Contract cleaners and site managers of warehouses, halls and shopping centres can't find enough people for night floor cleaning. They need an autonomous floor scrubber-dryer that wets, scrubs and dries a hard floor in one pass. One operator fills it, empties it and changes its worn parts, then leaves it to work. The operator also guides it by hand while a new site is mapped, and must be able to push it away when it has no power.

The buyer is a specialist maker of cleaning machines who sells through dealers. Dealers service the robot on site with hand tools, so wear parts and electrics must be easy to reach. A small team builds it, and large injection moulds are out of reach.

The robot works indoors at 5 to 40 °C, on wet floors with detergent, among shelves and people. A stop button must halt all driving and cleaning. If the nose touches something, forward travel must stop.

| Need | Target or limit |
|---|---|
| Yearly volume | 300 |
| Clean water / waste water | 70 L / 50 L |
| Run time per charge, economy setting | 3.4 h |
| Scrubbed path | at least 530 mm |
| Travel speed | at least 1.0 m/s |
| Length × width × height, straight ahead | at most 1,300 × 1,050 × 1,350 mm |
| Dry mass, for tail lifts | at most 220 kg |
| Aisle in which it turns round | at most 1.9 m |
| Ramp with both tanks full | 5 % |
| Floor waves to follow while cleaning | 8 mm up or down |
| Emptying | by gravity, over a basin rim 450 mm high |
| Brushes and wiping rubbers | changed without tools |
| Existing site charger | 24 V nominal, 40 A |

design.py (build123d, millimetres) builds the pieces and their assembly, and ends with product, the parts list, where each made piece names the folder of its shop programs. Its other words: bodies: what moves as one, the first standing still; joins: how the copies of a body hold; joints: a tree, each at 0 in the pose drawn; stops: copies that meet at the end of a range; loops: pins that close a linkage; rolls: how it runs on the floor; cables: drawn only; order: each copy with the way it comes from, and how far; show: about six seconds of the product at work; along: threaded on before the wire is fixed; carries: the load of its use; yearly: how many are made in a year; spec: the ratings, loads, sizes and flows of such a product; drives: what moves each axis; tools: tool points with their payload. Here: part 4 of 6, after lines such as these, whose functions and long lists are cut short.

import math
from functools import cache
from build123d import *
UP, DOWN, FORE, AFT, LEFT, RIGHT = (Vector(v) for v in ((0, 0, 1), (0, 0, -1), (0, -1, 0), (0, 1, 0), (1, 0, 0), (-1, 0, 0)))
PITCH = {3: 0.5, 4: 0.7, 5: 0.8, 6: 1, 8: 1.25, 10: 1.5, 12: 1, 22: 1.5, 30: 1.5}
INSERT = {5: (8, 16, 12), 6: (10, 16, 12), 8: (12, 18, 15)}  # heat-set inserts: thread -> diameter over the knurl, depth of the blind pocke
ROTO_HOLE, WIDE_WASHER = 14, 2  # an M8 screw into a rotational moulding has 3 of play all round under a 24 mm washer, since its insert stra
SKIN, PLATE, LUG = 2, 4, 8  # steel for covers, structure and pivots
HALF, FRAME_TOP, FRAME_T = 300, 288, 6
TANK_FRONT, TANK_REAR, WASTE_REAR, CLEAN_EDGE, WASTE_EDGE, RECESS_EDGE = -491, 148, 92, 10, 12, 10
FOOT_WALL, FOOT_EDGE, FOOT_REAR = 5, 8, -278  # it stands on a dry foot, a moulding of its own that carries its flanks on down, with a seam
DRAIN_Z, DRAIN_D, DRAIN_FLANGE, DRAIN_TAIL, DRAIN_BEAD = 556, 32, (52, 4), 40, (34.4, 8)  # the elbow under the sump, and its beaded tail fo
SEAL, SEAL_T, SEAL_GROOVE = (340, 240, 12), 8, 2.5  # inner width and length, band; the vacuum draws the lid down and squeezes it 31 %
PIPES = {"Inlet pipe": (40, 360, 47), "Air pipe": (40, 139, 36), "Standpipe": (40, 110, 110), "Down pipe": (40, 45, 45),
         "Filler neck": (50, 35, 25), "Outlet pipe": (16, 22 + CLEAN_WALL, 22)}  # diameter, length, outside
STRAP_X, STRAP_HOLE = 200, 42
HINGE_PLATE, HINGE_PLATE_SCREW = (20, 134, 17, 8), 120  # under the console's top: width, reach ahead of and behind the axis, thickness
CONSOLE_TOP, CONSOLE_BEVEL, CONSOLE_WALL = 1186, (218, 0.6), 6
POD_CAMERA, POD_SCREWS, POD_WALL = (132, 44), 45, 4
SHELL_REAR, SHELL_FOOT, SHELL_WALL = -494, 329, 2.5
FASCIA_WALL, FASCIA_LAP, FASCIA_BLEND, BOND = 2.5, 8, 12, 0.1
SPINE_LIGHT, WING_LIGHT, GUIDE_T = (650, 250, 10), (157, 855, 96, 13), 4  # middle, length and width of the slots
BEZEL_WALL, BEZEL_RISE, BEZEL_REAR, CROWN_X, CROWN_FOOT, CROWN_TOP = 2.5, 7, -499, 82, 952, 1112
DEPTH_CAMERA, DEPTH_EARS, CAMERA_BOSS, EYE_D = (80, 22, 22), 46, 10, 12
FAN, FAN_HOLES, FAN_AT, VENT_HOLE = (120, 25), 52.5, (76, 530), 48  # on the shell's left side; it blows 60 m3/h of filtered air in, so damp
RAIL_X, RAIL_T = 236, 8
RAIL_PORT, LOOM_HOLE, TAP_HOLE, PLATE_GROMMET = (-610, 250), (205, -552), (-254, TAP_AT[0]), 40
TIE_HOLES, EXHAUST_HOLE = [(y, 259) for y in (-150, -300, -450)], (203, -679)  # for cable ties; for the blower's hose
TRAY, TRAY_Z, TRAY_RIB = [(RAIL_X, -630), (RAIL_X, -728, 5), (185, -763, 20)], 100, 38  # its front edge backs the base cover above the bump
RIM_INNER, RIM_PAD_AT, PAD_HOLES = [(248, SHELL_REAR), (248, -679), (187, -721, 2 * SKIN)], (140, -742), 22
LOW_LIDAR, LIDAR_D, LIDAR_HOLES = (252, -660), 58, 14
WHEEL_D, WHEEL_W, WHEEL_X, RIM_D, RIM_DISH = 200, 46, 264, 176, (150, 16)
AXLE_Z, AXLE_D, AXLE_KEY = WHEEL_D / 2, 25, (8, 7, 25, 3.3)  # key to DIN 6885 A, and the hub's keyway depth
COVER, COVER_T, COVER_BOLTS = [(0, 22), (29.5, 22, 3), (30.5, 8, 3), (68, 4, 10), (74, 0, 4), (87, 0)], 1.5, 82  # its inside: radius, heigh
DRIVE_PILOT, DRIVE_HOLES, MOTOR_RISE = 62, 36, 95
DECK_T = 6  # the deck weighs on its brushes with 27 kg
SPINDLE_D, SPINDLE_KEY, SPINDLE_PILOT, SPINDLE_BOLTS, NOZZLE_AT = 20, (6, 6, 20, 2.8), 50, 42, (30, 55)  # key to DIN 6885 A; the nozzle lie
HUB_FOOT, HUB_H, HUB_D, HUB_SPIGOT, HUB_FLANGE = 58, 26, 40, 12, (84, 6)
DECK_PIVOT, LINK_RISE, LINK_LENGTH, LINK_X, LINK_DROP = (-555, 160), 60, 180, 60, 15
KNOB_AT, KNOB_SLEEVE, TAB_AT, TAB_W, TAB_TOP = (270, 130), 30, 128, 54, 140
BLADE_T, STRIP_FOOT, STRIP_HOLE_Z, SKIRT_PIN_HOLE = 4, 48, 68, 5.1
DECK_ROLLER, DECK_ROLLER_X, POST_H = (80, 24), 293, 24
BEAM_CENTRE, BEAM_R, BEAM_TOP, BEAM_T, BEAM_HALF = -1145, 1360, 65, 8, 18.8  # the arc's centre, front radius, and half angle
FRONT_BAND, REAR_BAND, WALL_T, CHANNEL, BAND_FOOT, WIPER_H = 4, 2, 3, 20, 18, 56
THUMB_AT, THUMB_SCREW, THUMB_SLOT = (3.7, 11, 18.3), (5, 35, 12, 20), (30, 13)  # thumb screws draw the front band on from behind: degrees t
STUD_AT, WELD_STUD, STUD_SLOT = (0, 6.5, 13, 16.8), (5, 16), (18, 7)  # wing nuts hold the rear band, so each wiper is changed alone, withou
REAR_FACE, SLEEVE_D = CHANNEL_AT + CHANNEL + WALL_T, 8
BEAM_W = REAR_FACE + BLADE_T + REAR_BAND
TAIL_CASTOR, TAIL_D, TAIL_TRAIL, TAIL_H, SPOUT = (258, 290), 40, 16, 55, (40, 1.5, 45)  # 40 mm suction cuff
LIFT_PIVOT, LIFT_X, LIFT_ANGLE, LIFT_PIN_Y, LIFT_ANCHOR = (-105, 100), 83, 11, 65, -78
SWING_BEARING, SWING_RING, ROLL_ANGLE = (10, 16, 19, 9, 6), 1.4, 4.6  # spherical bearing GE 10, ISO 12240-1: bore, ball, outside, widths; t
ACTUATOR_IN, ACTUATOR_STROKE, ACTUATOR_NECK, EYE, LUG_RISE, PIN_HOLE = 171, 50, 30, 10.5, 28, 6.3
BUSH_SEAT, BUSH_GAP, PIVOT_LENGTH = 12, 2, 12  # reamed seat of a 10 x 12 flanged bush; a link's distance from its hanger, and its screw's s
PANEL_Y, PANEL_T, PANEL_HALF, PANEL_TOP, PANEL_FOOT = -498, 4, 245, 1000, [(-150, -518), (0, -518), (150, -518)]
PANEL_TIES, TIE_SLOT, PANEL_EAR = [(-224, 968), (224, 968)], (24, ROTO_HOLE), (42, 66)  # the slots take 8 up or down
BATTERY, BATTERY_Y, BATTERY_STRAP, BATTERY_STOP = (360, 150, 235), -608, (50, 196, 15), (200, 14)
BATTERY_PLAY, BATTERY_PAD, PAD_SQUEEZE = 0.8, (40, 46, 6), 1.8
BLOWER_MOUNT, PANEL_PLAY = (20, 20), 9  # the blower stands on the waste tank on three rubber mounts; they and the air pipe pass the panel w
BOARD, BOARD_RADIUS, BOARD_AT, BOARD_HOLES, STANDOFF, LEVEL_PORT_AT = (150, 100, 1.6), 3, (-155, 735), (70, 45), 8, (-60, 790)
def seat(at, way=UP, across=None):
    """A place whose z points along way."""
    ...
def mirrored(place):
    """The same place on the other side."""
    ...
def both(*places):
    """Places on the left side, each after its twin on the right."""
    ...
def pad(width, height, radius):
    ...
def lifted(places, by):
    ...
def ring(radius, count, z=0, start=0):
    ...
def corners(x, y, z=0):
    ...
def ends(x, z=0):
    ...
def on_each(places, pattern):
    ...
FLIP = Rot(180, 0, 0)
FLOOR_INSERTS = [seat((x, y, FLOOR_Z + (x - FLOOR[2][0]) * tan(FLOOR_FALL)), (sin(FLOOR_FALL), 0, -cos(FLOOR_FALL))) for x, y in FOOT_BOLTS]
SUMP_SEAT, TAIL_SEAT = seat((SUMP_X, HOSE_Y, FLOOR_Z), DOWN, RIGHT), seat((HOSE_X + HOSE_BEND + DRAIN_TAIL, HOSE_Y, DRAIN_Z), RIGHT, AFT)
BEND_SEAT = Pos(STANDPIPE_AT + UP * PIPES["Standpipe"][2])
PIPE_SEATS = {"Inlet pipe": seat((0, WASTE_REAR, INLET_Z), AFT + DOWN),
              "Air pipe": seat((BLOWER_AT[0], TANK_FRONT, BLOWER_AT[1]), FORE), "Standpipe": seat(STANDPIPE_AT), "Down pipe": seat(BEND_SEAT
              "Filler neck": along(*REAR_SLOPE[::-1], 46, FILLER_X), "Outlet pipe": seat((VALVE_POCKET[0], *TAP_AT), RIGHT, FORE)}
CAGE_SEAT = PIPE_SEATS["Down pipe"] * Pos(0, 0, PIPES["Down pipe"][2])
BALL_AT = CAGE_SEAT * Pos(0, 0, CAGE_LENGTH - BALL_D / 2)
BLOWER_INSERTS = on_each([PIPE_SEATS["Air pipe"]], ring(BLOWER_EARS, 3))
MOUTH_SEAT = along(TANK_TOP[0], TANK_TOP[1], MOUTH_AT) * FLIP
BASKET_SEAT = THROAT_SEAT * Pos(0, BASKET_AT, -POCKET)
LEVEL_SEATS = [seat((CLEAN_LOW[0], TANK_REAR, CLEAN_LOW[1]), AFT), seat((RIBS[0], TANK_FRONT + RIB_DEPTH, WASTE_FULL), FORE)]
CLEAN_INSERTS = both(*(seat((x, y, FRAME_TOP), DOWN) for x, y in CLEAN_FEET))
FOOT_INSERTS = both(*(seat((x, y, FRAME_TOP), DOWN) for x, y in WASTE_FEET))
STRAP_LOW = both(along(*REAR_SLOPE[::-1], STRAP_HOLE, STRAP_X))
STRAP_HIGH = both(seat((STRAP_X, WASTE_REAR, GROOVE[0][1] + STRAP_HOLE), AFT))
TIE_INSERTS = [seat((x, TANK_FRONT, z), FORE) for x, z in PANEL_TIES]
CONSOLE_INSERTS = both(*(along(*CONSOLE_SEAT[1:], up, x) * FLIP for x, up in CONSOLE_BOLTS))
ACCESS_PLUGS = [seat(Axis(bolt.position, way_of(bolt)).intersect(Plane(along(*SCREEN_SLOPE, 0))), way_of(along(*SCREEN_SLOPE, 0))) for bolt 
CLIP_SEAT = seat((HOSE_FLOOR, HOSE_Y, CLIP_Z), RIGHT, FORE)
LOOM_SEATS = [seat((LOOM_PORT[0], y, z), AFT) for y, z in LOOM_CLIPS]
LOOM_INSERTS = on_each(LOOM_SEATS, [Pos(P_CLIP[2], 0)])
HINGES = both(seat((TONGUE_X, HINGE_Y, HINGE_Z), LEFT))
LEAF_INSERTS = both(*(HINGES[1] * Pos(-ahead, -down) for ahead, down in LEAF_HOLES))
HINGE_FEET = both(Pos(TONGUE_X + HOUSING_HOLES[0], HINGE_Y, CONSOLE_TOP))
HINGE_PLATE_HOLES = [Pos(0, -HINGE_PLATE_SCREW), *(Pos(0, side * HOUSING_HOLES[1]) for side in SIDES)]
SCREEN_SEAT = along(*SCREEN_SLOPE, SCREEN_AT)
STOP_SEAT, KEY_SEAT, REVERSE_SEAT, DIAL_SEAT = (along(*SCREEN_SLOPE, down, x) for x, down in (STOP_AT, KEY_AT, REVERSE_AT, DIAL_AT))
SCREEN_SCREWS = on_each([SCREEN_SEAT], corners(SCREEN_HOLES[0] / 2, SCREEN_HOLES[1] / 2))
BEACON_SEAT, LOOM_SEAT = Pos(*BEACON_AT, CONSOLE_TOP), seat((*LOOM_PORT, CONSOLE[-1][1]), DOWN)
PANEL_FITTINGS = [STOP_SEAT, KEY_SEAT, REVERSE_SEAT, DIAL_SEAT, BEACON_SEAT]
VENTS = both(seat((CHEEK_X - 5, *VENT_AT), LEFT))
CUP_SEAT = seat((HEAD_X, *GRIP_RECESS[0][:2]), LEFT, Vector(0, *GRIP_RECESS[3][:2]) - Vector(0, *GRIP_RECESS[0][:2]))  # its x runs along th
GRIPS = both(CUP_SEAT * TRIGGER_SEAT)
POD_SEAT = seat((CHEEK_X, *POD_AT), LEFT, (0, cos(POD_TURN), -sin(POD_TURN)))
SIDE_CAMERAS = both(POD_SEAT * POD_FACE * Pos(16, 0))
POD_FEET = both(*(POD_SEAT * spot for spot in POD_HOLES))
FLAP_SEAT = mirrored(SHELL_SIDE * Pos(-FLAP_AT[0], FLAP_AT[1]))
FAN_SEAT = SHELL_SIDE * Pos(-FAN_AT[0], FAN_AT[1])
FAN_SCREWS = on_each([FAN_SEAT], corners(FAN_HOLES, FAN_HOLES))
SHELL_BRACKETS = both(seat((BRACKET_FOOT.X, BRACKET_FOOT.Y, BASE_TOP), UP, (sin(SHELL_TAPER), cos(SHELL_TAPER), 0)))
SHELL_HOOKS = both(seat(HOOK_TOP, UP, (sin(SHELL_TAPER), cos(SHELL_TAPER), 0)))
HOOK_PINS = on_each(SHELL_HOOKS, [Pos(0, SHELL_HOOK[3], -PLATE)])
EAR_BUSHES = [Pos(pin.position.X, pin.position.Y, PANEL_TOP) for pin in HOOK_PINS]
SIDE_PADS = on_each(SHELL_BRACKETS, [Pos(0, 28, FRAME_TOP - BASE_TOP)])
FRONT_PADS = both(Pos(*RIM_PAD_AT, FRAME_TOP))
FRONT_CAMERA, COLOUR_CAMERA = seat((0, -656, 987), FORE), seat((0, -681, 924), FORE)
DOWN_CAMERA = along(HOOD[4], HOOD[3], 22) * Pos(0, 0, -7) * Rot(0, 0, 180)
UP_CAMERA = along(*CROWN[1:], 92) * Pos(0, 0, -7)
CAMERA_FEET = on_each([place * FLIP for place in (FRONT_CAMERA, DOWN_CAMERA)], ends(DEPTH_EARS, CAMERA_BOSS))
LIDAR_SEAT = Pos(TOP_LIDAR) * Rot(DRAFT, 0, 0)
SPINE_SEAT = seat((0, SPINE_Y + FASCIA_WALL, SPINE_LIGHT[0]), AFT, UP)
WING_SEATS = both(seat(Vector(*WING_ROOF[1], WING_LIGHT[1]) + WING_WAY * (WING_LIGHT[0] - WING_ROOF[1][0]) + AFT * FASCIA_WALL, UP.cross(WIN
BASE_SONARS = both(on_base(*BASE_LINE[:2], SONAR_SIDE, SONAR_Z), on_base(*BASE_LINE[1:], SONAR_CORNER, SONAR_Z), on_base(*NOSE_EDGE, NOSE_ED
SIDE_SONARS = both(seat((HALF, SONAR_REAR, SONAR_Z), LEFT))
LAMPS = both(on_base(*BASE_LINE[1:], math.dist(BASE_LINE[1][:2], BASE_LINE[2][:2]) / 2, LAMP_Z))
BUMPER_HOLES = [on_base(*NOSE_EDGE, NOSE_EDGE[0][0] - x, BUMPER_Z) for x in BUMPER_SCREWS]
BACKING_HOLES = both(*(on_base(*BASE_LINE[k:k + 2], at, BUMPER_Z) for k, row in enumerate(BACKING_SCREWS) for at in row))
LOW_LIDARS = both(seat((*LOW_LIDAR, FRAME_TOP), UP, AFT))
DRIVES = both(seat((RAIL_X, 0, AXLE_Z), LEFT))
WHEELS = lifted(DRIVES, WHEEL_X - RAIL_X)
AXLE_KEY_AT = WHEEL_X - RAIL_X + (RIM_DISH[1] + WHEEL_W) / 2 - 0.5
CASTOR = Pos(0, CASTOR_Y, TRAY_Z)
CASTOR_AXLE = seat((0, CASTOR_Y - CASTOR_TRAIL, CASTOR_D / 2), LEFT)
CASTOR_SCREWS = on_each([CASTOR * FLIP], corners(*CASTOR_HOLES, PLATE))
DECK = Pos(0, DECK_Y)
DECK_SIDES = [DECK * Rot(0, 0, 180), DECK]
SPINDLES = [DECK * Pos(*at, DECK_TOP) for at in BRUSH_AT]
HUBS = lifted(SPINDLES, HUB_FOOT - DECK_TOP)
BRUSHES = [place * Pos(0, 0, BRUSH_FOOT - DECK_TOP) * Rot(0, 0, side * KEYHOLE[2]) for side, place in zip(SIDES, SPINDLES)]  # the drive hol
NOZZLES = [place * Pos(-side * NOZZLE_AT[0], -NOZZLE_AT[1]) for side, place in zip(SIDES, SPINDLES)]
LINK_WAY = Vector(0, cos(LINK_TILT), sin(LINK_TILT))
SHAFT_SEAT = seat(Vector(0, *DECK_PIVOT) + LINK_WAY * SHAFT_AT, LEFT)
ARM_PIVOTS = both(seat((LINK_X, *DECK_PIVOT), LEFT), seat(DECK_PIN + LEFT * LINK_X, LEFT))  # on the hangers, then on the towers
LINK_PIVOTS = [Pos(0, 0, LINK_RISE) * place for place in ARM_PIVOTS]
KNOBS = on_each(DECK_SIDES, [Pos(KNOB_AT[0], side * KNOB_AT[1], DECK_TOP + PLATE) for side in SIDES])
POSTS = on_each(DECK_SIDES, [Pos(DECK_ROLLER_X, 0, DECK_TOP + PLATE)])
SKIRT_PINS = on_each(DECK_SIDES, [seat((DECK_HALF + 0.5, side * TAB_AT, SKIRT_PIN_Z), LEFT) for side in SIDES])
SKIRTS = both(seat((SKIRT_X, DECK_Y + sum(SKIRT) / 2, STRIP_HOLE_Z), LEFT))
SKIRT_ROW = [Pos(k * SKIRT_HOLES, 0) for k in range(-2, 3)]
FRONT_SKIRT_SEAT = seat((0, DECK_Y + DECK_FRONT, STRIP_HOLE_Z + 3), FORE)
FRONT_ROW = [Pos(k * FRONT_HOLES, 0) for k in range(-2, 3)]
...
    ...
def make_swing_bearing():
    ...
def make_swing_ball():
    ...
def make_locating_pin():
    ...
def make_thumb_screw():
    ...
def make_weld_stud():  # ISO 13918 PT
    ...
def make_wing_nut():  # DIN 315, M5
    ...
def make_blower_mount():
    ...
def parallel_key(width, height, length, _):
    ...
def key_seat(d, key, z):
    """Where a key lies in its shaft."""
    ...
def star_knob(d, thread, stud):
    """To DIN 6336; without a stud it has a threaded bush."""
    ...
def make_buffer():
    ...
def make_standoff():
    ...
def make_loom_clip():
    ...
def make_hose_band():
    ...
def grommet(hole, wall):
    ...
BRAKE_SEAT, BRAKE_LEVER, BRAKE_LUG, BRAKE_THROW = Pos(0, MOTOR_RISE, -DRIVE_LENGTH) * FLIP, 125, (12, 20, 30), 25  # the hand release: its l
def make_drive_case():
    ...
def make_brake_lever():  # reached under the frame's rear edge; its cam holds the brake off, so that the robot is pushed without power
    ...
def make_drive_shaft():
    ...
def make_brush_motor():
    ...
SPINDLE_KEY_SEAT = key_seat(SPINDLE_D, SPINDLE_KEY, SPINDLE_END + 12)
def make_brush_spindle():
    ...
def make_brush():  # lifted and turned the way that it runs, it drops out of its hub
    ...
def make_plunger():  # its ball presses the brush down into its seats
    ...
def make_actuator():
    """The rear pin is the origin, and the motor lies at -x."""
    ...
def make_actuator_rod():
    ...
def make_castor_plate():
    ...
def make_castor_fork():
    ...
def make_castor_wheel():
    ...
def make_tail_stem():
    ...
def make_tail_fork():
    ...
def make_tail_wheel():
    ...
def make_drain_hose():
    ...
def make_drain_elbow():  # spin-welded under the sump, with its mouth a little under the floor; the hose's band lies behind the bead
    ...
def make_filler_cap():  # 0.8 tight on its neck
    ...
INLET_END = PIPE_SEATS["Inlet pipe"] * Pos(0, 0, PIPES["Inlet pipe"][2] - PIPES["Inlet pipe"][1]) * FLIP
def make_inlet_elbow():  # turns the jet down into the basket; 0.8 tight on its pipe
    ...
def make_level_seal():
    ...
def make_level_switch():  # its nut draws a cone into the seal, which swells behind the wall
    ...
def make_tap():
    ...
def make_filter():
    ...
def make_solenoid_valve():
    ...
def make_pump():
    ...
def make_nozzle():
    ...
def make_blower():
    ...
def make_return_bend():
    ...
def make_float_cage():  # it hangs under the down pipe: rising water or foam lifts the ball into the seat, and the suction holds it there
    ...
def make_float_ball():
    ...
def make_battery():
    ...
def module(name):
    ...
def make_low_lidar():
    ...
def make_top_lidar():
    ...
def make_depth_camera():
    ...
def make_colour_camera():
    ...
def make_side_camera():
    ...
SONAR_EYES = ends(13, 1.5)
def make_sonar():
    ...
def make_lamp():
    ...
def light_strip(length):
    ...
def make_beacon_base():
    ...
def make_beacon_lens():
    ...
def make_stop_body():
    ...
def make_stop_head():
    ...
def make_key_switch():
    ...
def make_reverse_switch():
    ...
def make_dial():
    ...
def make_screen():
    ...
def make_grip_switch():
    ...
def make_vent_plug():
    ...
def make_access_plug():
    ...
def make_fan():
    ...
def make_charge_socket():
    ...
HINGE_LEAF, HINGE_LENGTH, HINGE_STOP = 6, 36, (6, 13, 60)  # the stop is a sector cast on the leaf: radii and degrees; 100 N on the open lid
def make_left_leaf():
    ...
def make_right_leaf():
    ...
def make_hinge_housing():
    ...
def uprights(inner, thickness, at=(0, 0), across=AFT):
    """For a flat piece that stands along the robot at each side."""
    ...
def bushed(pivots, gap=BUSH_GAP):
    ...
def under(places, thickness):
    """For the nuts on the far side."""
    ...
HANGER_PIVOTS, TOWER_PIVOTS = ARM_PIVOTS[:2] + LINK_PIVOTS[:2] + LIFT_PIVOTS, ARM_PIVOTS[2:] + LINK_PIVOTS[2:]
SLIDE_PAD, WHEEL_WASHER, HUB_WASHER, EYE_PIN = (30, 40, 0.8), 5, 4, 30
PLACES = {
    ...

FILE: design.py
    "Rim pad": SIDE_PADS + FRONT_PADS,
    "Plate grommet": [*both(Pos(*LOOM_HOLE, FRAME_TOP)), Pos(*EXHAUST_HOLE, FRAME_TOP)],
    "Clean tank insert": CLEAN_INSERTS + STRAP_LOW,
    "Waste tank insert": FLOOR_INSERTS + STRAP_HIGH + TIE_INSERTS + CONSOLE_INSERTS,
    "Foot insert": FOOT_INSERTS,
    "Floor screw": lifted(FLOOR_INSERTS, FOOT_WALL + WIDE_WASHER),
    "Tank screw": lifted(CLEAN_INSERTS + FOOT_INSERTS, FRAME_T + WIDE_WASHER),
    "Level seal": LEVEL_SEATS,
    "Level switch": LEVEL_SEATS,
    "Loom insert": LOOM_INSERTS,
    "Loom clip": LOOM_SEATS,
    "Loom screw": lifted(LOOM_INSERTS, 1.8),
    "Tank strap": ends(STRAP_X),
    "Strap screw": lifted(STRAP_LOW + STRAP_HIGH, SKIN + WIDE_WASHER),
    "Castor wheel": both(CASTOR_AXLE),
    "Castor screw": CASTOR_SCREWS,
    "Drive case": DRIVES,
    "Drive shaft": DRIVES,
    "Brake lever": [place * BRAKE_SEAT * Rot(0, 0, turn) for place, turn in zip(DRIVES, (180, 0))],
    "Drive screw": on_each(DRIVES, corners(DRIVE_HOLES, DRIVE_HOLES, RAIL_T)),
    "Wheel key": on_each(DRIVES, [key_seat(AXLE_D, AXLE_KEY, AXLE_KEY_AT)]),
    "Wheel rim": WHEELS,
    "Tyre": WHEELS,
    "Wheel washer": lifted(WHEELS, WHEEL_W),
    "Wheel screw": lifted(WHEELS, WHEEL_W + WHEEL_WASHER),
    "Wheel cover": lifted(WHEELS, WHEEL_W),
    "Cover screw": on_each(WHEELS, lifted(COVER_HOLES, COVER_T)),
    "Hub cap": on_each(lifted(WHEELS, WHEEL_W), [CAP_SEAT]),
    "Cap screw": on_each(lifted(WHEELS, WHEEL_W + COVER_T), CAP_HOLES),
    "Actuator": ACTUATORS,
    "Actuator rod": RODS,
    "Eye screw": lifted(EYE_PINS, -EYE_PIN),
    "Eye nut": under(EYE_PINS, EYE_PIN),
    "Deck arm": uprights(LINK_X + BUSH_GAP, LUG, DECK_PIVOT, LINK_WAY),
    "Horn": uprights(EYE, PLATE, tuple(SHAFT_SEAT.position)[1:]),
    "Deck link": uprights(LINK_X + BUSH_GAP, LUG, (DECK_PIVOT[0], DECK_PIVOT[1] + LINK_RISE), LINK_WAY),
    "Arm bush": bushed(ARM_PIVOTS),
    "Link bush": bushed(LINK_PIVOTS),
    "Hanger screw": HANGER_PIVOTS,
    "Pivot washer": lifted(HANGER_PIVOTS + TOWER_PIVOTS, PIVOT_LENGTH - 1),
    "Hanger nut": under(HANGER_PIVOTS, LUG),
    "Tower screw": TOWER_PIVOTS,
    "Tower nut": under(TOWER_PIVOTS, LUG),
    "Deck tower": uprights(LINK_X - LUG, LUG),
    "Brush motor": SPINDLES,
    "Brush spindle": SPINDLES,
    "Motor screw": on_each([place * FLIP for place in SPINDLES], ring(SPINDLE_BOLTS, 4, DECK_T, 45)),
    "Spindle key": on_each(SPINDLES, [SPINDLE_KEY_SEAT]),
    "Brush hub": HUBS,
    "Hub washer": [place * FLIP for place in HUBS],
    "Hub screw": [place * FLIP for place in lifted(HUBS, -HUB_WASHER)],
    "Plunger": on_each(HUBS, lifted(PLUNGER_HOLES, -HUB_FLANGE[1])),
    "Brush": BRUSHES,
    "Nozzle": NOZZLES,
    "Front strip screw": on_each([FRONT_SKIRT_SEAT], lifted(FRONT_ROW, BLADE_T + PLATE)),
    "Skirt rail": DECK_SIDES,
    "Roller post": POSTS,
    "Deck roller": lifted(POSTS, POST_H + 0.1),
    "Deck roller screw": lifted(POSTS, POST_H),
    "Knob sleeve": KNOBS,
    "Deck knob": lifted(KNOBS, KNOB_SLEEVE),
    "Skirt pin": SKIRT_PINS,
    "Skirt nut": under(SKIRT_PINS, PLATE),
    "Skirt blade": SKIRTS,
    "Skirt strip": lifted(SKIRTS, BLADE_T),
    "Skirt screw": [place * FLIP for place in on_each(SKIRTS, lifted(SKIRT_ROW, -SKIN))],
    "Lift cheek": uprights(LIFT_X + BUSH_GAP, LUG),
    "Lift bush": bushed(LIFT_PIVOTS),
    "Buffer": BUFFERS,
    "Slide pad": [Pos(0, LIFT_PIN_Y, BEAM_TOP) * FLIP, Pos(0, LIFT_PIN_Y, BEAM_TOP + LUG)],
    "End plug": [CHANNEL_ROW[0], CHANNEL_ROW[-1]],
    "Channel sleeve": CHANNEL_ROW,
    "Band screw": on_each([BEAM], BEAM_ROW),
    "Band stud": on_each([BEAM], STUD_ROW),
    "Wing nut": lifted(on_each([BEAM], STUD_ROW), BEAM_W - REAR_FACE),
    "Swing ring": [SWING_SEAT, SWING_SEAT * Pos(0, 0, PIVOT_LENGTH - SWING_RING)],
    "End roller": lifted(END_ROLLERS, 0.1),
    "End roller screw": END_ROLLERS,
    "End roller nut": under(END_ROLLERS, BEAM_T),
    "Bracket screw": lifted(BRACKET_SCREWS, PLATE),
    "Tail stem": TAILS,
    "Tail fork": TAILS,
    "Tail wheel": TAIL_AXLES,
    "Tail nut": lifted(TAILS, BEAM_TOP + PLATE - TAIL_H),
    "Knob nut": lifted(TAILS, 23),
    "Tail knob": lifted(TAILS, 27),
    "Fork knob": lifted(FORK_KNOBS, LUG),
    "Wet part screw": WET_SCREWS,
    "Filter screw": FILTER_SCREWS,
    "Fan screw": lifted(FAN_SCREWS, SKIN),
    "Fan nut": under(FAN_SCREWS, SHELL_WALL + FAN[1]),
    "Access plug": ACCESS_PLUGS,
    "Panel spacer": TIE_INSERTS,
    "Tie screw": lifted([on_panel(x, z) for x, z in PANEL_TIES], WIDE_WASHER),
    "Foot screw": lifted(PANEL_FEET, PANEL_T) + lifted(BATTERY_FEET, SKIN),
    "Battery pad": on_each([BATTERY_SEAT], ends(BATTERY[0] / 2 - BATTERY_PAD[0] / 2 - 6, BATTERY[2])),
    "Module screw": lifted(MODULE_SCREWS, 2),
    "Standoff": BOARD_POSTS,
    "Board screw": lifted(BOARD_POSTS, STANDOFF + BOARD[2]),
    "Blower insert": BLOWER_INSERTS,
    "Blower mount": BLOWER_INSERTS,
    "Blower screw": lifted(BLOWER_INSERTS, BLOWER_MOUNT[1] + 3),
    "Ear bush": EAR_BUSHES,
    "Locating pin": HOOK_PINS,
    "Side sill": uprights(RIM_INNER[0][0] - SKIN, SKIN),
    "Base sonar": BASE_SONARS,
    "Side sonar": SIDE_SONARS,
    "Base sonar ring": on_each(BASE_SONARS, SONAR_EYES),
    "Side sonar ring": on_each(SIDE_SONARS, SONAR_EYES),
    "Lamp bezel": LAMPS,
    "Lamp": lifted(LAMPS, -4),
    "Bumper screw": lifted(BUMPER_HOLES, PLATE),
    "Backing screw": under(BACKING_HOLES, SKIN),
    "Bumper nut": under(BUMPER_HOLES, SKIN),
    "Rim screw": on_each(FRONT_PADS, ends(PAD_HOLES, LUG + SKIN)),
    "Low lidar": LOW_LIDARS,
    "Low lidar screw": on_each([place * FLIP for place in LOW_LIDARS], ends(LIDAR_HOLES, FRAME_T)),
    "Shell bracket": SHELL_BRACKETS,
    "Shell hook": SHELL_HOOKS,
    "Shell screw": on_each([place * FLIP for place in SIDE_PADS], ends(PAD_HOLES, FRAME_T)),
    "Wing light guide": lifted(WING_SEATS, BOND),
    "Wing light": lifted(WING_SEATS, BOND + GUIDE_T),
    "Top lidar screw": lifted([place * FLIP for place in LIDAR_SCREWS], BEZEL_WALL),
    "Depth camera": [FRONT_CAMERA, DOWN_CAMERA],
    "Colour camera": [UP_CAMERA, COLOUR_CAMERA],
    "Camera nut": under([UP_CAMERA, COLOUR_CAMERA], BEZEL_WALL),
    "Camera screw": lifted(CAMERA_FEET, 3),
    "Hinge plate": lifted(HINGE_FEET, -CONSOLE_WALL - HINGE_PLATE[3]),
    "Hinge plate screw": on_each(HINGE_FEET, HINGE_PLATE_HOLES[:1]),
    "Panel nut": under(PANEL_FITTINGS, CONSOLE_WALL),
    "Grip switch": GRIPS,
    "Vent plug": VENTS,
    "Pod screw": lifted(POD_FEET, POD_WALL),
    "Side camera": SIDE_CAMERAS,
    "Pod insert": on_each(SIDE_CAMERAS, ends(POD_CAMERA[0] / 2 - 8)),
    "Side camera screw": on_each(SIDE_CAMERAS, ends(POD_CAMERA[0] / 2 - 8, 3)),
    "Console screw": lifted(CONSOLE_INSERTS, CONSOLE_WALL + WIDE_WASHER),
    "Screen screw": lifted(SCREEN_SCREWS, 4),
    "Leaf insert": LEAF_INSERTS,
    "Hinge housing": HINGES,
    "Leaf screw": lifted(LEAF_INSERTS, HINGE_LEAF - 3),
    "Housing screw": lifted(on_each(HINGE_FEET, HINGE_PLATE_HOLES[1:]), 6),
}


if __name__ == "__main__":
    assembly = Compound(children=[
        Pos() * make_top_plate(),  # Top plate-1
        Pos() * make_castor_tray(),  # Castor tray-1
        Pos(*EXHAUST_HOLE, TRAY_Z + LUG) * grommet(PLATE_GROMMET, LUG),  # Tray grommet-1
        seat((0, TRAY[0][1] + LUG, TRAY_Z), FORE) * make_tray_rib(),  # Tray rib-1
        Pos() * make_right_side_plate(),  # Right side plate-1
        Pos() * make_left_side_plate(),  # Left side plate-1
        Pos() * make_clean_tank(),  # Clean tank-1
        PIPE_SEATS["Filler neck"] * make_filler_neck(),  # Filler neck-1
        PIPE_SEATS["Filler neck"] * make_filler_cap(),  # Filler cap-1
        PIPE_SEATS["Outlet pipe"] * make_outlet_pipe(),  # Outlet pipe-1
        PIPE_SEATS["Outlet pipe"] * make_tap(),  # Tap-1
        Pos() * make_waste_tank(),  # Waste tank-1
        Pos() * make_tank_foot(),  # Tank foot-1
        PIPE_SEATS["Inlet pipe"] * make_inlet_pipe(),  # Inlet pipe-1
        INLET_END * make_inlet_elbow(),  # Inlet elbow-1
        SUMP_SEAT * make_drain_elbow(),  # Drain elbow-1
        PIPE_SEATS["Air pipe"] * make_air_pipe(),  # Air pipe-1
        PIPE_SEATS["Standpipe"] * make_standpipe(),  # Standpipe-1
        BEND_SEAT * make_return_bend(),  # Return bend-1
        PIPE_SEATS["Down pipe"] * make_down_pipe(),  # Down pipe-1
        CAGE_SEAT * make_float_cage(),  # Float cage-1
        BALL_AT * make_float_ball(),  # Float ball-1
        CLIP_SEAT * insert(5),  # Clip insert-1
        CLIP_SEAT * make_hose_clip(),  # Hose clip-1
        CLIP_SEAT * Pos(0, 0, CLIP_WALL) * button_screw(5, 12),  # Clip screw-1
        Pos() * make_drain_hose(),  # Drain hose-1
        TAIL_SEAT * Pos(0, 0, DRAIN_TAIL - DRAIN_BEAD[1] - 14) * make_hose_band(),  # Hose band-1
        MOUTH_SEAT * Pos(0, 0, -SEAL_GROOVE) * make_lid_seal(),  # Lid seal-1
        BASKET_SEAT * make_basket(),  # Basket-1
        Pos() * make_lid(),  # Lid-1
        HINGES[0] * make_right_leaf(),  # Right leaf-1
        HINGES[1] * make_left_leaf(),  # Left leaf-1
        Pos() * make_console(),  # Console-1
        mirrored(CUP_SEAT) * make_right_grip_cup(),  # Right grip cup-1
        CUP_SEAT * make_left_grip_cup(),  # Left grip cup-1
        mirrored(POD_SEAT) * make_right_pod(),  # Right pod-1
        POD_SEAT * make_left_pod(),  # Left pod-1
        STOP_SEAT * make_stop_body(),  # Stop body-1
        STOP_SEAT * make_stop_head(),  # Stop head-1
        KEY_SEAT * make_key_switch(),  # Key switch-1
        REVERSE_SEAT * make_reverse_switch(),  # Reverse switch-1
        DIAL_SEAT * make_dial(),  # Dial-1
        BEACON_SEAT * make_beacon_base(),  # Beacon base-1
        BEACON_SEAT * make_beacon_lens(),  # Beacon lens-1
        SCREEN_SEAT * make_screen(),  # Screen-1
        LOOM_SEAT * grommet(30, CONSOLE_WALL),  # Console grommet-1
        Pos() * make_front_shell(),  # Front shell-1
        Pos() * make_fascia(),  # Fascia-1
        Pos() * make_splash_wall(),  # Splash wall-1
        under([FAN_SEAT], SHELL_WALL)[0] * make_fan(),  # Fan-1
        FAN_SEAT * make_vent_grille(),  # Vent grille-1
        FAN_SEAT * make_filter_mat(),  # Filter mat-1
        Pos() * make_bezel(),  # Bezel-1
        Pos() * make_bezel_cap(),  # Bezel cap-1
        LIDAR_SEAT * make_top_lidar(),  # Top lidar-1
        SPINE_SEAT * Pos(0, 0, BOND) * make_spine_light_guide(),  # Spine light guide-1
        SPINE_SEAT * Pos(0, 0, BOND + GUIDE_T) * light_strip(SPINE_LIGHT[1]),  # Spine light-1
        FLAP_SEAT * make_charge_socket(),  # Charge socket-1
        FLAP_SEAT * Pos(0, 0, -SHELL_WALL) * FLIP * nut(30, 36, 5),  # Socket nut-1
        FLAP_SEAT * make_flap(),  # Flap-1
        Pos() * make_base_cover(),  # Base cover-1
        Pos() * make_base_rim(),  # Base rim-1
        Pos() * make_front_sill(),  # Front sill-1
        Pos() * make_bumper_backing(),  # Bumper backing-1
        Pos() * make_bumper(),  # Bumper-1
        Pos() * make_contact_strip(),  # Contact strip-1
        CASTOR * make_castor_plate(),  # Castor plate-1
        CASTOR * make_castor_fork(),  # Castor fork-1
        SHAFT_SEAT * make_cross_shaft(),  # Cross shaft-1
        DECK * make_deck_plate(),  # Deck plate-1
        FRONT_SKIRT_SEAT * make_front_blade(),  # Front blade-1
        FRONT_SKIRT_SEAT * Pos(0, 0, BLADE_T) * make_front_strip(),  # Front strip-1
        DECK * make_right_carrier(),  # Right carrier-1

        DECK * make_left_carrier(),  # Left carrier-1
        Pos() * make_lift_base(),  # Lift base-1
        Pos() * make_lift_bridge(),  # Lift bridge-1
        Pos() * make_swing_arm(),  # Swing arm-1
        SWING_CENTRE * make_swing_bearing(),  # Swing bearing-1
        SWING_CENTRE * make_swing_ball(),  # Swing ball-1
        SWING_SEAT * shoulder_screw(10, PIVOT_LENGTH),  # Swing screw-1
        under([SWING_SEAT], LUG)[0] * nut(8, 13, 4),  # Swing nut-1
        BEAM * make_beam(),  # Beam-1
        BEAM * make_front_band(),  # Front band-1
        BEAM * make_front_wiper(),  # Front wiper-1
        BEAM * make_front_wall(),  # Front wall-1
        BEAM * make_rear_wall(),  # Rear wall-1
        BEAM * make_rear_wiper(),  # Rear wiper-1
        BEAM * make_rear_band(),  # Rear band-1
        SPOUT_SEAT * make_spout(),  # Spout-1
        Pos() * make_right_castor_bracket(),  # Right castor bracket-1
        Pos() * make_left_castor_bracket(),  # Left castor bracket-1
        FILTER_SEAT * make_filter(),  # Filter-1
        WET_SEATS["Solenoid valve"] * make_solenoid_valve(),  # Solenoid valve-1
        WET_SEATS["Pump"] * make_pump(),  # Pump-1
        Pos() * make_panel(),  # Panel-1
        MODULE_SEATS["Traction drive"] * module("Traction drive"),  # Traction drive-1
        MODULE_SEATS["Cleaning drive"] * module("Cleaning drive"),  # Cleaning drive-1
        MODULE_SEATS["Contactor"] * module("Contactor"),  # Contactor-1
        MODULE_SEATS["Fuse"] * module("Fuse"),  # Fuse-1
        MODULE_SEATS["Key relay"] * module("Key relay"),  # Key relay-1
        MODULE_SEATS["Converter"] * module("Converter"),  # Converter-1
        MODULE_SEATS["Safety relay"] * module("Safety relay"),  # Safety relay-1
        MODULE_SEATS["Computer"] * module("Computer"),  # Computer-1
        MODULE_SEATS["Inertial unit"] * module("Inertial unit"),  # Inertial unit-1
        on_panel(*BOARD_AT) * Pos(0, 0, STANDOFF) * make_io_board(),  # IO board-1
        LEVEL_PORT * grommet(16, PANEL_T),  # Panel grommet-1
        BLOWER * make_blower(),  # Blower-1
        BLOWER * make_blower_seal(),  # Blower seal-1
        BATTERY_SEAT * make_battery(),  # Battery-1
        BATTERY_SEAT * make_battery_strap(),  # Battery strap-1
        Pos() * make_battery_stop(),  # Battery stop-1
        *[place * piece for piece in [make_rail()] for place in PLACES["Rail"]],  # Rail
        *[place * piece for piece in [make_deck_hanger()] for place in PLACES["Deck hanger"]],  # Deck hanger
        *[place * piece for piece in [make_lift_hanger()] for place in PLACES["Lift hanger"]],  # Lift hanger
        *[place * piece for piece in [make_float_lug()] for place in PLACES["Float lug"]],  # Float lug
        *[place * piece for piece in [make_actuator_lug()] for place in PLACES["Actuator lug"]],  # Actuator lug
        *[place * piece for piece in [make_side_gusset()] for place in PLACES["Side gusset"]],  # Side gusset
        *[place * piece for piece in [make_rim_pad()] for place in PLACES["Rim pad"]],  # Rim pad
        *[place * piece for piece in [grommet(PLATE_GROMMET, FRAME_T)] for place in PLACES["Plate grommet"]],  # Plate grommet
        *[place * piece for piece in [insert(8)] for place in PLACES["Clean tank insert"]],  # Clean tank insert
        *[place * piece for piece in [insert(8)] for place in PLACES["Waste tank insert"]],  # Waste tank insert
        *[place * piece for piece in [insert(8)] for place in PLACES["Foot insert"]],  # Foot insert
        *[place * piece for piece in [washer_screw(8, 20, WIDE_WASHER)] for place in PLACES["Floor screw"]],  # Floor screw
        *[place * piece for piece in [washer_screw(8, 20, WIDE_WASHER)] for place in PLACES["Tank screw"]],  # Tank screw
        *[place * piece for piece in [make_level_seal()] for place in PLACES["Level seal"]],  # Level seal
        *[place * piece for piece in [make_level_switch()] for place in PLACES["Level switch"]],  # Level switch
        *[place * piece for piece in [insert(5)] for place in PLACES["Loom insert"]],  # Loom insert
        *[place * piece for piece in [make_loom_clip()] for place in PLACES["Loom clip"]],  # Loom clip
        *[place * piece for piece in [button_screw(5, 10)] for place in PLACES["Loom screw"]],  # Loom screw
        *[place * piece for piece in [make_tank_strap()] for place in PLACES["Tank strap"]],  # Tank strap
        *[place * piece for piece in [washer_screw(8, 16, WIDE_WASHER)] for place in PLACES["Strap screw"]],  # Strap screw
        *[place * piece for piece in [make_castor_wheel()] for place in PLACES["Castor wheel"]],  # Castor wheel
        *[place * piece for piece in [button_screw(8, 12)] for place in PLACES["Castor screw"]],  # Castor screw
        *[place * piece for piece in [make_drive_case()] for place in PLACES["Drive case"]],  # Drive case
        *[place * piece for piece in [make_drive_shaft()] for place in PLACES["Drive shaft"]],  # Drive shaft
        *[place * piece for piece in [make_brake_lever()] for place in PLACES["Brake lever"]],  # Brake lever
        *[place * piece for piece in [cap_screw(8, 20)] for place in PLACES["Drive screw"]],  # Drive screw
        *[place * piece for piece in [parallel_key(*AXLE_KEY)] for place in PLACES["Wheel key"]],  # Wheel key
        *[place * piece for piece in [make_wheel_rim()] for place in PLACES["Wheel rim"]],  # Wheel rim
        *[place * piece for piece in [make_tyre()] for place in PLACES["Tyre"]],  # Tyre
        *[place * piece for piece in [sleeve(8.4, 40, WHEEL_WASHER)] for place in PLACES["Wheel washer"]],  # Wheel washer
        *[place * piece for piece in [cap_screw(8, 20)] for place in PLACES["Wheel screw"]],  # Wheel screw
        *[place * piece for piece in [make_wheel_cover()] for place in PLACES["Wheel cover"]],  # Wheel cover
        *[place * piece for piece in [button_screw(3, 8)] for place in PLACES["Cover screw"]],  # Cover screw
        *[place * piece for piece in [make_hub_cap()] for place in PLACES["Hub cap"]],  # Hub cap
        *[place * piece for piece in [tapping_screw(2.2, 6.5)] for place in PLACES["Cap screw"]],  # Cap screw
        *[place * piece for piece in [make_actuator()] for place in PLACES["Actuator"]],  # Actuator
        *[place * piece for piece in [make_actuator_rod()] for place in PLACES["Actuator rod"]],  # Actuator rod
        *[place * piece for piece in [shoulder_screw(6, EYE_PIN)] for place in PLACES["Eye screw"]],  # Eye screw
        *[place * piece for piece in [nut(5, 8, 4.7, 1.5)] for place in PLACES["Eye nut"]],  # Eye nut
        *[place * piece for piece in [make_deck_arm()] for place in PLACES["Deck arm"]],  # Deck arm
        *[place * piece for piece in [make_horn()] for place in PLACES["Horn"]],  # Horn
        *[place * piece for piece in [make_deck_link()] for place in PLACES["Deck link"]],  # Deck link
        *[place * piece for piece in [make_bush()] for place in PLACES["Arm bush"]],  # Arm bush
        *[place * piece for piece in [make_bush()] for place in PLACES["Link bush"]],  # Link bush
        *[place * piece for piece in [shoulder_screw(10, PIVOT_LENGTH)] for place in PLACES["Hanger screw"]],  # Hanger screw
        *[place * piece for piece in [sleeve(10.1, 18, 1)] for place in PLACES["Pivot washer"]],  # Pivot washer
        *[place * piece for piece in [nut(8, 13, 4)] for place in PLACES["Hanger nut"]],  # Hanger nut
        *[place * piece for piece in [shoulder_screw(10, PIVOT_LENGTH)] for place in PLACES["Tower screw"]],  # Tower screw
        *[place * piece for piece in [nut(8, 13, 4)] for place in PLACES["Tower nut"]],  # Tower nut
        *[place * piece for piece in [make_deck_tower()] for place in PLACES["Deck tower"]],  # Deck tower
        *[place * piece for piece in [make_brush_motor()] for place in PLACES["Brush motor"]],  # Brush motor
        *[place * piece for piece in [make_brush_spindle()] for place in PLACES["Brush spindle"]],  # Brush spindle
        *[place * piece for piece in [button_screw(6, 16)] for place in PLACES["Motor screw"]],  # Motor screw
        *[place * piece for piece in [parallel_key(*SPINDLE_KEY)] for place in PLACES["Spindle key"]],  # Spindle key
        *[place * piece for piece in [make_brush_hub()] for place in PLACES["Brush hub"]],  # Brush hub
        *[place * piece for piece in [sleeve(6.4, 30, HUB_WASHER)] for place in PLACES["Hub washer"]],  # Hub washer
        *[place * piece for piece in [cap_screw(6, 16)] for place in PLACES["Hub screw"]],  # Hub screw
        *[place * piece for piece in [make_plunger()] for place in PLACES["Plunger"]],  # Plunger
        *[place * piece for piece in [make_brush()] for place in PLACES["Brush"]],  # Brush
        *[place * piece for piece in [make_nozzle()] for place in PLACES["Nozzle"]],  # Nozzle
        *[place * piece for piece in [button_screw(5, 14)] for place in PLACES["Front strip screw"]],  # Front strip screw
        *[place * piece for piece in [make_skirt_rail()] for place in PLACES["Skirt rail"]],  # Skirt rail
        *[place * piece for piece in [make_roller_post()] for place in PLACES["Roller post"]],  # Roller post
        *[place * piece for piece in [make_deck_roller()] for place in PLACES["Deck roller"]],  # Deck roller
        *[place * piece for piece in [shoulder_screw(10, 20)] for place in PLACES["Deck roller screw"]],  # Deck roller screw
        *[place * piece for piece in [sleeve(6.4, 12, KNOB_SLEEVE)] for place in PLACES["Knob sleeve"]],  # Knob sleeve
        *[place * piece for piece in [star_knob(32, 6, 40)] for place in PLACES["Deck knob"]],  # Deck knob
        *[place * piece for piece in [shoulder_screw(6, 3)] for place in PLACES["Skirt pin"]],  # Skirt pin
        *[place * piece for piece in [nut(5, 8, 4.7)] for place in PLACES["Skirt nut"]],  # Skirt nut
        *[place * piece for piece in [make_skirt_blade()] for place in PLACES["Skirt blade"]],  # Skirt blade
        *[place * piece for piece in [make_skirt_strip()] for place in PLACES["Skirt strip"]],  # Skirt strip
        *[place * piece for piece in [button_screw(4, 10)] for place in PLACES["Skirt screw"]],  # Skirt screw
        *[place * piece for piece in [make_lift_cheek()] for place in PLACES["Lift cheek"]],  # Lift cheek
        *[place * piece for piece in [make_bush()] for place in PLACES["Lift bush"]],  # Lift bush
        *[place * piece for piece in [make_buffer()] for place in PLACES["Buffer"]],  # Buffer
        *[place * piece for piece in [plate(pad(*SLIDE_PAD[:2], 1), SLIDE_PAD[2])] for place in PLACES["Slide pad"]],  # Slide pad
        *[place * piece for piece in [make_end_plug()] for place in PLACES["End plug"]],  # End plug
        *[place * piece for piece in [sleeve(6, SLEEVE_D, CHANNEL)] for place in PLACES["Channel sleeve"]],  # Channel sleeve
        *[place * piece for piece in [make_thumb_screw()] for place in PLACES["Band screw"]],  # Band screw
        *[place * piece for piece in [make_weld_stud()] for place in PLACES["Band stud"]],  # Band stud
        *[place * piece for piece in [make_wing_nut()] for place in PLACES["Wing nut"]],  # Wing nut
        *[place * piece for piece in [sleeve(10.1, 13, SWING_RING)] for place in PLACES["Swing ring"]],  # Swing ring
        *[place * piece for piece in [make_end_roller()] for place in PLACES["End roller"]],  # End roller
        *[place * piece for piece in [shoulder_screw(10, 20)] for place in PLACES["End roller screw"]],  # End roller screw
        *[place * piece for piece in [nut(8, 13, 4)] for place in PLACES["End roller nut"]],  # End roller nut
        *[place * piece for piece in [cap_screw(6, 12)] for place in PLACES["Bracket screw"]],  # Bracket screw
        *[place * piece for piece in [make_tail_stem()] for place in PLACES["Tail stem"]],  # Tail stem
        *[place * piece for piece in [make_tail_fork()] for place in PLACES["Tail fork"]],  # Tail fork
        *[place * piece for piece in [make_tail_wheel()] for place in PLACES["Tail wheel"]],  # Tail wheel
        *[place * piece for piece in [nut(8, 13, 6.8)] for place in PLACES["Tail nut"]],  # Tail nut
        *[place * piece for piece in [nut(8, 13, 4)] for place in PLACES["Knob nut"]],  # Knob nut
        *[place * piece for piece in [star_knob(32, 8, 0)] for place in PLACES["Tail knob"]],  # Tail knob
        *[place * piece for piece in [star_knob(40, 8, 16)] for place in PLACES["Fork knob"]],  # Fork knob
        *[place * piece for piece in [cap_screw(4, 16)] for place in PLACES["Wet part screw"]],  # Wet part screw
        *[place * piece for piece in [cap_screw(4, 8)] for place in PLACES["Filter screw"]],  # Filter screw
        *[place * piece for piece in [button_screw(4, 40)] for place in PLACES["Fan screw"]],  # Fan screw
        *[place * piece for piece in [nut(4, 7, 3.2, 1.8)] for place in PLACES["Fan nut"]],  # Fan nut
        *[place * piece for piece in [make_access_plug()] for place in PLACES["Access plug"]],  # Access plug
        *[place * piece for piece in [sleeve(8.4, 30, TANK_FRONT - PANEL_Y)] for place in PLACES["Panel spacer"]],  # Panel spacer
        *[place * piece for piece in [washer_screw(8, 25, WIDE_WASHER)] for place in PLACES["Tie screw"]],  # Tie screw
        *[place * piece for piece in [cap_screw(6, 10)] for place in PLACES["Foot screw"]],  # Foot screw
        *[place * piece for piece in [plate(pad(*BATTERY_PAD[:2], 1), BATTERY_PAD[2])] for place in PLACES["Battery pad"]],  # Battery pad
        *[place * piece for piece in [cap_screw(4, 6)] for place in PLACES["Module screw"]],  # Module screw
        *[place * piece for piece in [make_standoff()] for place in PLACES["Standoff"]],  # Standoff
        *[place * piece for piece in [cap_screw(3, 6)] for place in PLACES["Board screw"]],  # Board screw
        *[place * piece for piece in [insert(6)] for place in PLACES["Blower insert"]],  # Blower insert
        *[place * piece for piece in [make_blower_mount()] for place in PLACES["Blower mount"]],  # Blower mount
        *[place * piece for piece in [cap_screw(6, 8)] for place in PLACES["Blower screw"]],  # Blower screw
        *[place * piece for piece in [make_bush()] for place in PLACES["Ear bush"]],  # Ear bush
        *[place * piece for piece in [make_locating_pin()] for place in PLACES["Locating pin"]],  # Locating pin
        *[place * piece for piece in [make_side_sill()] for place in PLACES["Side sill"]],  # Side sill
        *[place * piece for piece in [make_sonar()] for place in PLACES["Base sonar"]],  # Base sonar
        *[place * piece for piece in [make_sonar()] for place in PLACES["Side sonar"]],  # Side sonar
        *[place * piece for piece in [sleeve(16, 19, 1)] for place in PLACES["Base sonar ring"]],  # Base sonar ring
        *[place * piece for piece in [sleeve(16, 19, 1)] for place in PLACES["Side sonar ring"]],  # Side sonar ring
        *[place * piece for piece in [make_lamp_bezel()] for place in PLACES["Lamp bezel"]],  # Lamp bezel
        *[place * piece for piece in [make_lamp()] for place in PLACES["Lamp"]],  # Lamp
        *[place * piece for piece in [button_screw(4, 12)] for place in PLACES["Bumper screw"]],  # Bumper screw
        *[place * piece for piece in [button_screw(5, 6)] for place in PLACES["Backing screw"]],  # Backing screw
        *[place * piece for piece in [nut(4, 7, 3.2, 1.8)] for place in PLACES["Bumper nut"]],  # Bumper nut
        *[place * piece for piece in [button_screw(5, 16)] for place in PLACES["Rim screw"]],  # Rim screw
        *[place * piece for piece in [make_low_lidar()] for place in PLACES["Low lidar"]],  # Low lidar
        *[place * piece for piece in [cap_screw(4, 12)] for place in PLACES["Low lidar screw"]],  # Low lidar screw
        *[place * piece for piece in [make_shell_bracket()] for place in PLACES["Shell bracket"]],  # Shell bracket
        *[place * piece for piece in [make_shell_hook()] for place in PLACES["Shell hook"]],  # Shell hook
        *[place * piece for piece in [cap_screw(4, 20)] for place in PLACES["Shell screw"]],  # Shell screw
        *[place * piece for piece in [make_wing_light_guide()] for place in PLACES["Wing light guide"]],  # Wing light guide
        *[place * piece for piece in [light_strip(WING_LIGHT[2])] for place in PLACES["Wing light"]],  # Wing light
        *[place * piece for piece in [cap_screw(4, 8)] for place in PLACES["Top lidar screw"]],  # Top lidar screw
        *[place * piece for piece in [make_depth_camera()] for place in PLACES["Depth camera"]],  # Depth camera
        *[place * piece for piece in [make_colour_camera()] for place in PLACES["Colour camera"]],  # Colour camera
        *[place * piece for piece in [sleeve(EYE_D, 17, 4)] for place in PLACES["Camera nut"]],  # Camera nut
        *[place * piece for piece in [tapping_screw(2.2, 9.5)] for place in PLACES["Camera screw"]],  # Camera screw
        *[place * piece for piece in [make_hinge_plate()] for place in PLACES["Hinge plate"]],  # Hinge plate
        *[place * piece for piece in [button_screw(5, 12)] for place in PLACES["Hinge plate screw"]],  # Hinge plate screw
        *[place * piece for piece in [sleeve(22, 29, 6)] for place in PLACES["Panel nut"]],  # Panel nut
        *[place * piece for piece in [make_grip_switch()] for place in PLACES["Grip switch"]],  # Grip switch
        *[place * piece for piece in [make_vent_plug()] for place in PLACES["Vent plug"]],  # Vent plug
        *[place * piece for piece in [tapping_screw(2.9, 13)] for place in PLACES["Pod screw"]],  # Pod screw
        *[place * piece for piece in [make_side_camera()] for place in PLACES["Side camera"]],  # Side camera
        *[place * piece for piece in [make_pod_insert()] for place in PLACES["Pod insert"]],  # Pod insert
        *[place * piece for piece in [button_screw(3, 8)] for place in PLACES["Side camera screw"]],  # Side camera screw
        *[place * piece for piece in [washer_screw(8, 20, WIDE_WASHER)] for place in PLACES["Console screw"]],  # Console screw
        *[place * piece for piece in [tapping_screw(2.9, 13)] for place in PLACES["Screen screw"]],  # Screen screw
        *[place * piece for piece in [insert(5)] for place in PLACES["Leaf insert"]],  # Leaf insert
        *[place * piece for piece in [make_hinge_housing()] for place in PLACES["Hinge housing"]],  # Hinge housing
        *[place * piece for piece in [button_screw(5, 12)] for place in PLACES["Leaf screw"]],  # Leaf screw
        *[place * piece for piece in [cap_screw(5, 20)] for place in PLACES["Housing screw"]],  # Housing screw
    ])


# ---------------------------------------------------------------- the product

GREY, DARK, BLACK, RED = "#70757a", "#46484b", "#161718", "#e0242c"
STEEL, STAINLESS, ALUMINIUM = "mild steel S235", "stainless steel 304", "aluminium 6061-T6"


def copies(name, which=slice(None)):
    return [f"{name}-{k + 1}" for k in range(len(PLACES.get(name, [0])))][which]


def every(*names):
    return [copy for name in names for copy in copies(name)]


def half_of(name, side):
    """Which copies lie on the right (0) or the left (1), where the right ones all come first."""
    count = len(PLACES[name]) // 2
    return slice(side * count, (side + 1) * count)


def sided(side, *names):
    return [copy for name in names for copy in copies(name, half_of(name, side))]


def made(material, finish, *names):
    return {name: {"folder": name.lower().replace(" ", "_"), "material": material, "finish": finish} for name in names}


def standard(size, *names, **words):
    return {name: {"bought": size, **words} for name in names}


def bought(what, material, finish, grams, *names, threads=(), **words):
    return {name: {"bought": what, "material": material, "finish": finish, "grams": grams, **({"threads": list(threads)} if threads else {}), **words} for name in names}


def thread(male, d, start, end, places=(Pos(),)):
    return [{"male": male, "d": d, "pitch": PITCH[d], "from": list((place * Pos(0, 0, start)).position), "to": list((place * Pos(0, 0, end)).position)} for place in places]


DRIVE_UNIT = "parallel-shaft gear motor, brushless 24 V 300 W, 26:1, with encoder, and brake with a latching hand release and its switch"
BRUSH_UNIT = "planetary gear motor, brushless 24 V 350 W, 15:1"
ACTUATOR_UNIT = "electric linear actuator 24 V, 1500 N, 6 mm/s, stroke 50, self-locking, with end switches and feedback"
CASTOR_UNIT, TAIL_UNIT = "twin-wheel swivel castor 75, polyurethane, plate 104 x 76, 200 kg", "swivel castor 40, M8 x 40 stem, stainless, 20 kg"
HINGE_UNIT, STOP_UNIT = "torque strap hinge 32, right and left hand, 6 N m, with a 100 degree stop for 40 N m", "latching mushroom stop switch 22 mm with yellow disc, 2 NC, 24 V 3 A"
LEVEL_UNIT = "side-entry float switch 24 V 0.5 A, with compression seal for a 22 mm hole"
FLOAT_UNIT, GRILLE_UNIT = "float shut-off: cage with seat and 50 mm ball, snaps onto a 40 mm pipe", "louvred fan grille 120 with filter mat, IP54"
BEARING_UNIT = "spherical plain bearing GE 10 C, 10 x 19 x 9, stainless, PTFE lined"
SONAR_UNIT, BEACON_UNIT = "twin ultrasonic sensor 12 V 0.5 W, clip-in", "amber LED beacon 24 V 3 W, M22 stud"
BARREL, PIVOT_THREAD, PIN_THREAD = thread(True, 22, 0, -14), thread(True, 8, -2.8, -13), thread(True, 5, -2.4, -9.5)
A2 = {"material": "stainless steel", "finish": "stainless steel"}
MODULE_RATINGS = {"Traction drive": ("two-channel brushless motor controller 24 V, 2 x 50 A, brake outputs, safe torque off, safe direction input, CAN", 750), "Cleaning drive": ("cleaning motor controller 24 V, 3 x 40 A and 2 x 5 A, enable input, CAN", 750),
                  "Contactor": ("main contactor 24 V 150 A, with precharge resistor and mirror contact", 380), "Fuse": ("covered fuse block with minus bar: 100 A for the drives, 40 A for the charger, 10 A for the controls", 180),
                  "Key relay": ("time relay 24 V 30 A, 30 s off-delay", 45), "Converter": ("DC-DC converter 24 V to 12 V, 120 W", 300),
                  "Safety relay": ("two-channel safety relay 24 V, with a feedback loop and three safety outputs, and a self-resetting channel of its own for an 8k2 safety edge", 200),
                  "Computer": ("fanless navigation computer 12 V 45 W, with radio and Ethernet switch", 1600), "Inertial unit": ("inertial measuring unit 5 V 0.5 W", 40)}

pieces = {
    **made("HDPE", f"{GREY} plastic", "Clean tank", "Waste tank", "Tank foot", "Lid", "Console", "Right grip cup", "Left grip cup", *PIPES),
    **made("ABS", f"{GREY} plastic", "Front shell"),
    **made("ABS", f"{BLACK} plastic", "Fascia"),
    **made("ABS", "#2a2b2d plastic", "Bezel", "Bezel cap", "Splash wall"),
    **made("ABS", f"{GREY} plastic", "Right pod", "Left pod", "Lamp bezel", "Hose clip"),
    **made("acrylic", "#c8e6ff plastic", "Spine light guide", "Wing light guide"),
    **made("rubber EPDM", f"{DARK} rubber", "Bumper", "Flap"),
    **made("rubber NBR", "#dcdcdc rubber", "Tyre"),
    **made("rubber NR", f"{RED} rubber", "Skirt blade", "Front blade", "Front wiper", "Rear wiper", "End plug"),
    **made("foam", "black", "Lid seal", "Blower seal"),
    **made(STEEL, f"{GREY} paint", "Top plate", "Rail", "Right side plate", "Left side plate", "Side gusset", "Castor tray", "Tray rib", "Deck hanger", "Lift hanger", "Float lug", "Rim pad", "Battery stop", "Base cover",
           "Tank strap", "Skirt strip", "Side sill"),
    **made(STEEL, f"{BLACK} paint", "Base rim", "Front sill", "Shell bracket", "Shell hook", "Hinge plate", "Battery strap", "Deck plate", "Deck tower", "Deck arm", "Deck link", "Horn", "Cross shaft", "Skirt rail", "Roller post", "Right carrier", "Left carrier",
           "Front strip", "Lift cheek", "Lift base", "Lift bridge", "Actuator lug", "Swing arm"),
    **made(STEEL, "zinc steel", "Panel", "Bumper backing"),
    **made(STAINLESS, "stainless steel", "Basket", "Beam", "Front band", "Front wall", "Rear wall", "Rear band", "Spout", "Right castor bracket", "Left castor bracket"),
    **made(ALUMINIUM, "aluminium", "Wheel rim", "Brush hub"),
    **made("aluminium 3003-H14", "aluminium", "Wheel cover", "Hub cap"),
    **made("acetal (POM)", "#8b9094 plastic", "Deck roller", "End roller"),
    **made("FR4", "green", "IO board"),
    # Screws in metal that have no lock nut or jam nut are set with medium threadlocker; those in inserts, and those that a hand turns, go in dry
    **standard("ISO4762 M8x20", "Drive screw", "Wheel screw"),
    **standard("ISO4762 M6x16", "Hub screw", **A2),
    **standard("ISO4762 M6x12", "Bracket screw", **A2),
    **standard("ISO4762 M6x10", "Foot screw"),
    **standard("ISO4762 M6x8", "Blower screw"),
    **standard("ISO4762 M5x20", "Housing screw"),
    **standard("ISO4762 M4x20", "Shell screw"),
    **standard("ISO4762 M4x16", "Wet part screw"),
    **standard("ISO4762 M4x12", "Low lidar screw"),
    **standard("ISO4762 M4x8", "Top lidar screw", "Filter screw"),
    **standard("ISO4762 M4x6", "Module screw"),
    **standard("ISO4762 M3x6", "Board screw"),
    **standard("ISO7380 M8x12", "Castor screw"),
    **standard("ISO7380 M6x16", "Motor screw", **A2),
    **standard("ISO7380 M5x16", "Rim screw"),
    **standard("ISO7380 M5x14", "Front strip screw", **A2),
    **standard("ISO7380 M5x12", "Leaf screw", "Clip screw", "Hinge plate screw"),
    **standard("ISO7380 M5x10", "Loom screw"),
    **standard("ISO7380 M5x6", "Backing screw"),
    **standard("ISO7380 M4x40", "Fan screw"),
    **standard("ISO7380 M4x12", "Bumper screw"),
    **standard("ISO7380 M4x10", "Skirt screw", **A2),
    **standard("ISO7380 M3x8", "Cover screw", "Side camera screw"),
    **standard("TAPPING 2.9x13", "Pod screw", "Screen screw"),
    **standard("TAPPING 2.2x9.5", "Camera screw"),
    **standard("TAPPING 2.2x6.5", "Cap screw"),
    **standard("INSERT M3x4", "Pod insert"),
    **standard("ISO7040 M5", "Eye nut"),
    **standard("ISO4032 M5", "Skirt nut"),
    **standard("ISO10511 M4", "Bumper nut", "Fan nut"),
    **standard("ISO4032 M8", "Tail nut", **A2),
    **standard("ISO4035 M8", "Hanger nut", "Tower nut", "Swing nut"),
    **standard("ISO4035 M8", "End roller nut", "Knob nut", **A2),
    **standard("DIN315 M5", "Wing nut", material="brass", finish="chrome"),
    **bought("high knurled thumb screw M5 x 35, head 12 x 20, brass, nickel plated", "brass", "chrome", 24, "Band screw", threads=thread(True, 5, 0, -THUMB_SCREW[1])),
    **bought("weld stud M5 x 16, ISO 13918 PT, stainless", STAINLESS, "stainless steel", 2.6, "Band stud", threads=thread(True, 5, 2, WELD_STUD[1])),
    **bought("bullet-nose locating pin 10 x 21, M6 stud, stainless", "stainless steel", "stainless steel", 13, "Locating pin", threads=thread(True, 6, 0, 6)),
    **bought(BEARING_UNIT, "stainless steel", "stainless steel", 5, "Swing bearing", "Swing ball"),
    **bought("spacer ring 13 x 10.1 x 1.4, stainless", "stainless steel", "stainless steel", 0.6, "Swing ring"),
    **bought("rubber vibration mount 20 x 20, M6 x 10 stud and tapped hole, 55 Shore A", "rubber on steel", "black rubber", 18, "Blower mount",
             threads=thread(True, 6, 0, -10) + thread(False, 6, BLOWER_MOUNT[1], BLOWER_MOUNT[1] - 6)),
    **bought("shoulder screw 10 x 12, M8, ISO 7379, 12.9, zinc flake coated", "alloy steel 12.9", "zinc steel", 21, "Hanger screw", "Tower screw", "Swing screw", threads=PIVOT_THREAD),
    **bought("ball plunger M5 x 12, slot, stainless, 6 to 12 N", "stainless steel", "stainless steel", 1.5, "Plunger", threads=thread(True, 5, 0, 12)),
    **bought("shoulder screw 10 x 20, M8, ISO 7379, 12.9, zinc flake coated", "alloy steel 12.9", "zinc steel", 26, "Deck roller screw", "End roller screw", threads=PIVOT_THREAD),
    **bought("shoulder screw 6 x 30, M5, ISO 7379, 12.9, zinc flake coated", "alloy steel 12.9", "zinc steel", 10, "Eye screw", threads=PIN_THREAD),
    **bought("shoulder screw 6 x 3, M5, stainless", "stainless steel", "stainless steel", 4, "Skirt pin", threads=PIN_THREAD),
    **bought("cap screw M8 x 16 with a captive 24 mm washer", "steel 8.8", "zinc steel", 19, "Strap screw", threads=thread(True, 8, 0, -16)),
    **bought("cap screw M8 x 20 with a captive 24 mm washer", "steel 8.8", "zinc steel", 20, "Console screw", "Tank screw", "Floor screw", threads=thread(True, 8, 0, -20)),
    **bought("cap screw M8 x 25 with a captive 24 mm washer", "steel 8.8", "zinc steel", 22, "Tie screw", threads=thread(True, 8, 0, -25)),
    **bought("flanged plain bush 10 x 12 x 7, flange 18, plastic", "filled pa6 with solid lubricant", "dark grey plastic", 0.6, "Arm bush", "Link bush", "Lift bush", "Ear bush"),
    **bought("thrust washer 10 x 18 x 1, plastic", "filled pa6 with solid lubricant", "dark grey plastic", 0.25, "Pivot washer"),
    **bought("parallel key DIN6885 A 8 x 7 x 25, steel C45", "steel C45", "bright steel", 10, "Wheel key"),
    **bought("parallel key DIN6885 A 6 x 6 x 20, steel C45", "steel C45", "bright steel", 5, "Spindle key"),
    **bought("shaft end plate 40 x 8.4 x 5, zinc plated", "steel C45", "zinc steel", 47, "Wheel washer"),
    **bought("shaft end plate 30 x 6.4 x 4, zinc plated", "steel C45", "zinc steel", 21, "Hub washer"),
    **bought("spacer sleeve 12 x 6.4 x 30, black anodised", "aluminium", "black paint", 7, "Knob sleeve"),
    **bought("spacer sleeve 8 x 6 x 20, stainless", "stainless steel 304", "stainless steel", 3.5, "Channel sleeve"),
    **bought("spacer sleeve 30 x 8.4 x 7, aluminium", "aluminium", "aluminium", 12, "Panel spacer"),
    **bought("closed knurled heat-set insert M8, 12 x 17, flange 20 x 1, brass", "brass", "brass", 8.7, "Clean tank insert", "Waste tank insert", "Foot insert", threads=thread(False, 8, 0, -INSERT[8][2])),
    **bought("closed knurled heat-set insert M6, 10 x 15, brass", "brass", "brass", 5, "Blower insert", threads=thread(False, 6, 0, -INSERT[6][2])),
    **bought("closed knurled heat-set insert M5, 8 x 15, brass", "brass", "brass", 3, "Clip insert", "Loom insert", "Leaf insert", threads=thread(False, 5, 0, -INSERT[5][2])),
    **bought("star knob 32, M6x40 stud, DIN 6336, stainless", "stainless steel", "stainless steel", 60, "Deck knob", threads=thread(True, 6, 0, -40)),
    **bought("star knob 32, M8 threaded bush, DIN 6336", "pa6, glass-filled", "black plastic", 16, "Tail knob", threads=thread(False, 8, 0, 13)),
    **bought("star knob 40, M8x16 stud, DIN 6336", "pa6, glass-filled", "black plastic", 30, "Fork knob", threads=thread(True, 8, 0, -16)),
    **bought("brass board pillar M3 x 8, with a 6 mm stud", "brass", "brass", 1.6, "Standoff", threads=thread(True, 3, 0, -6) + thread(False, 3, STANDOFF, STANDOFF - 6)),
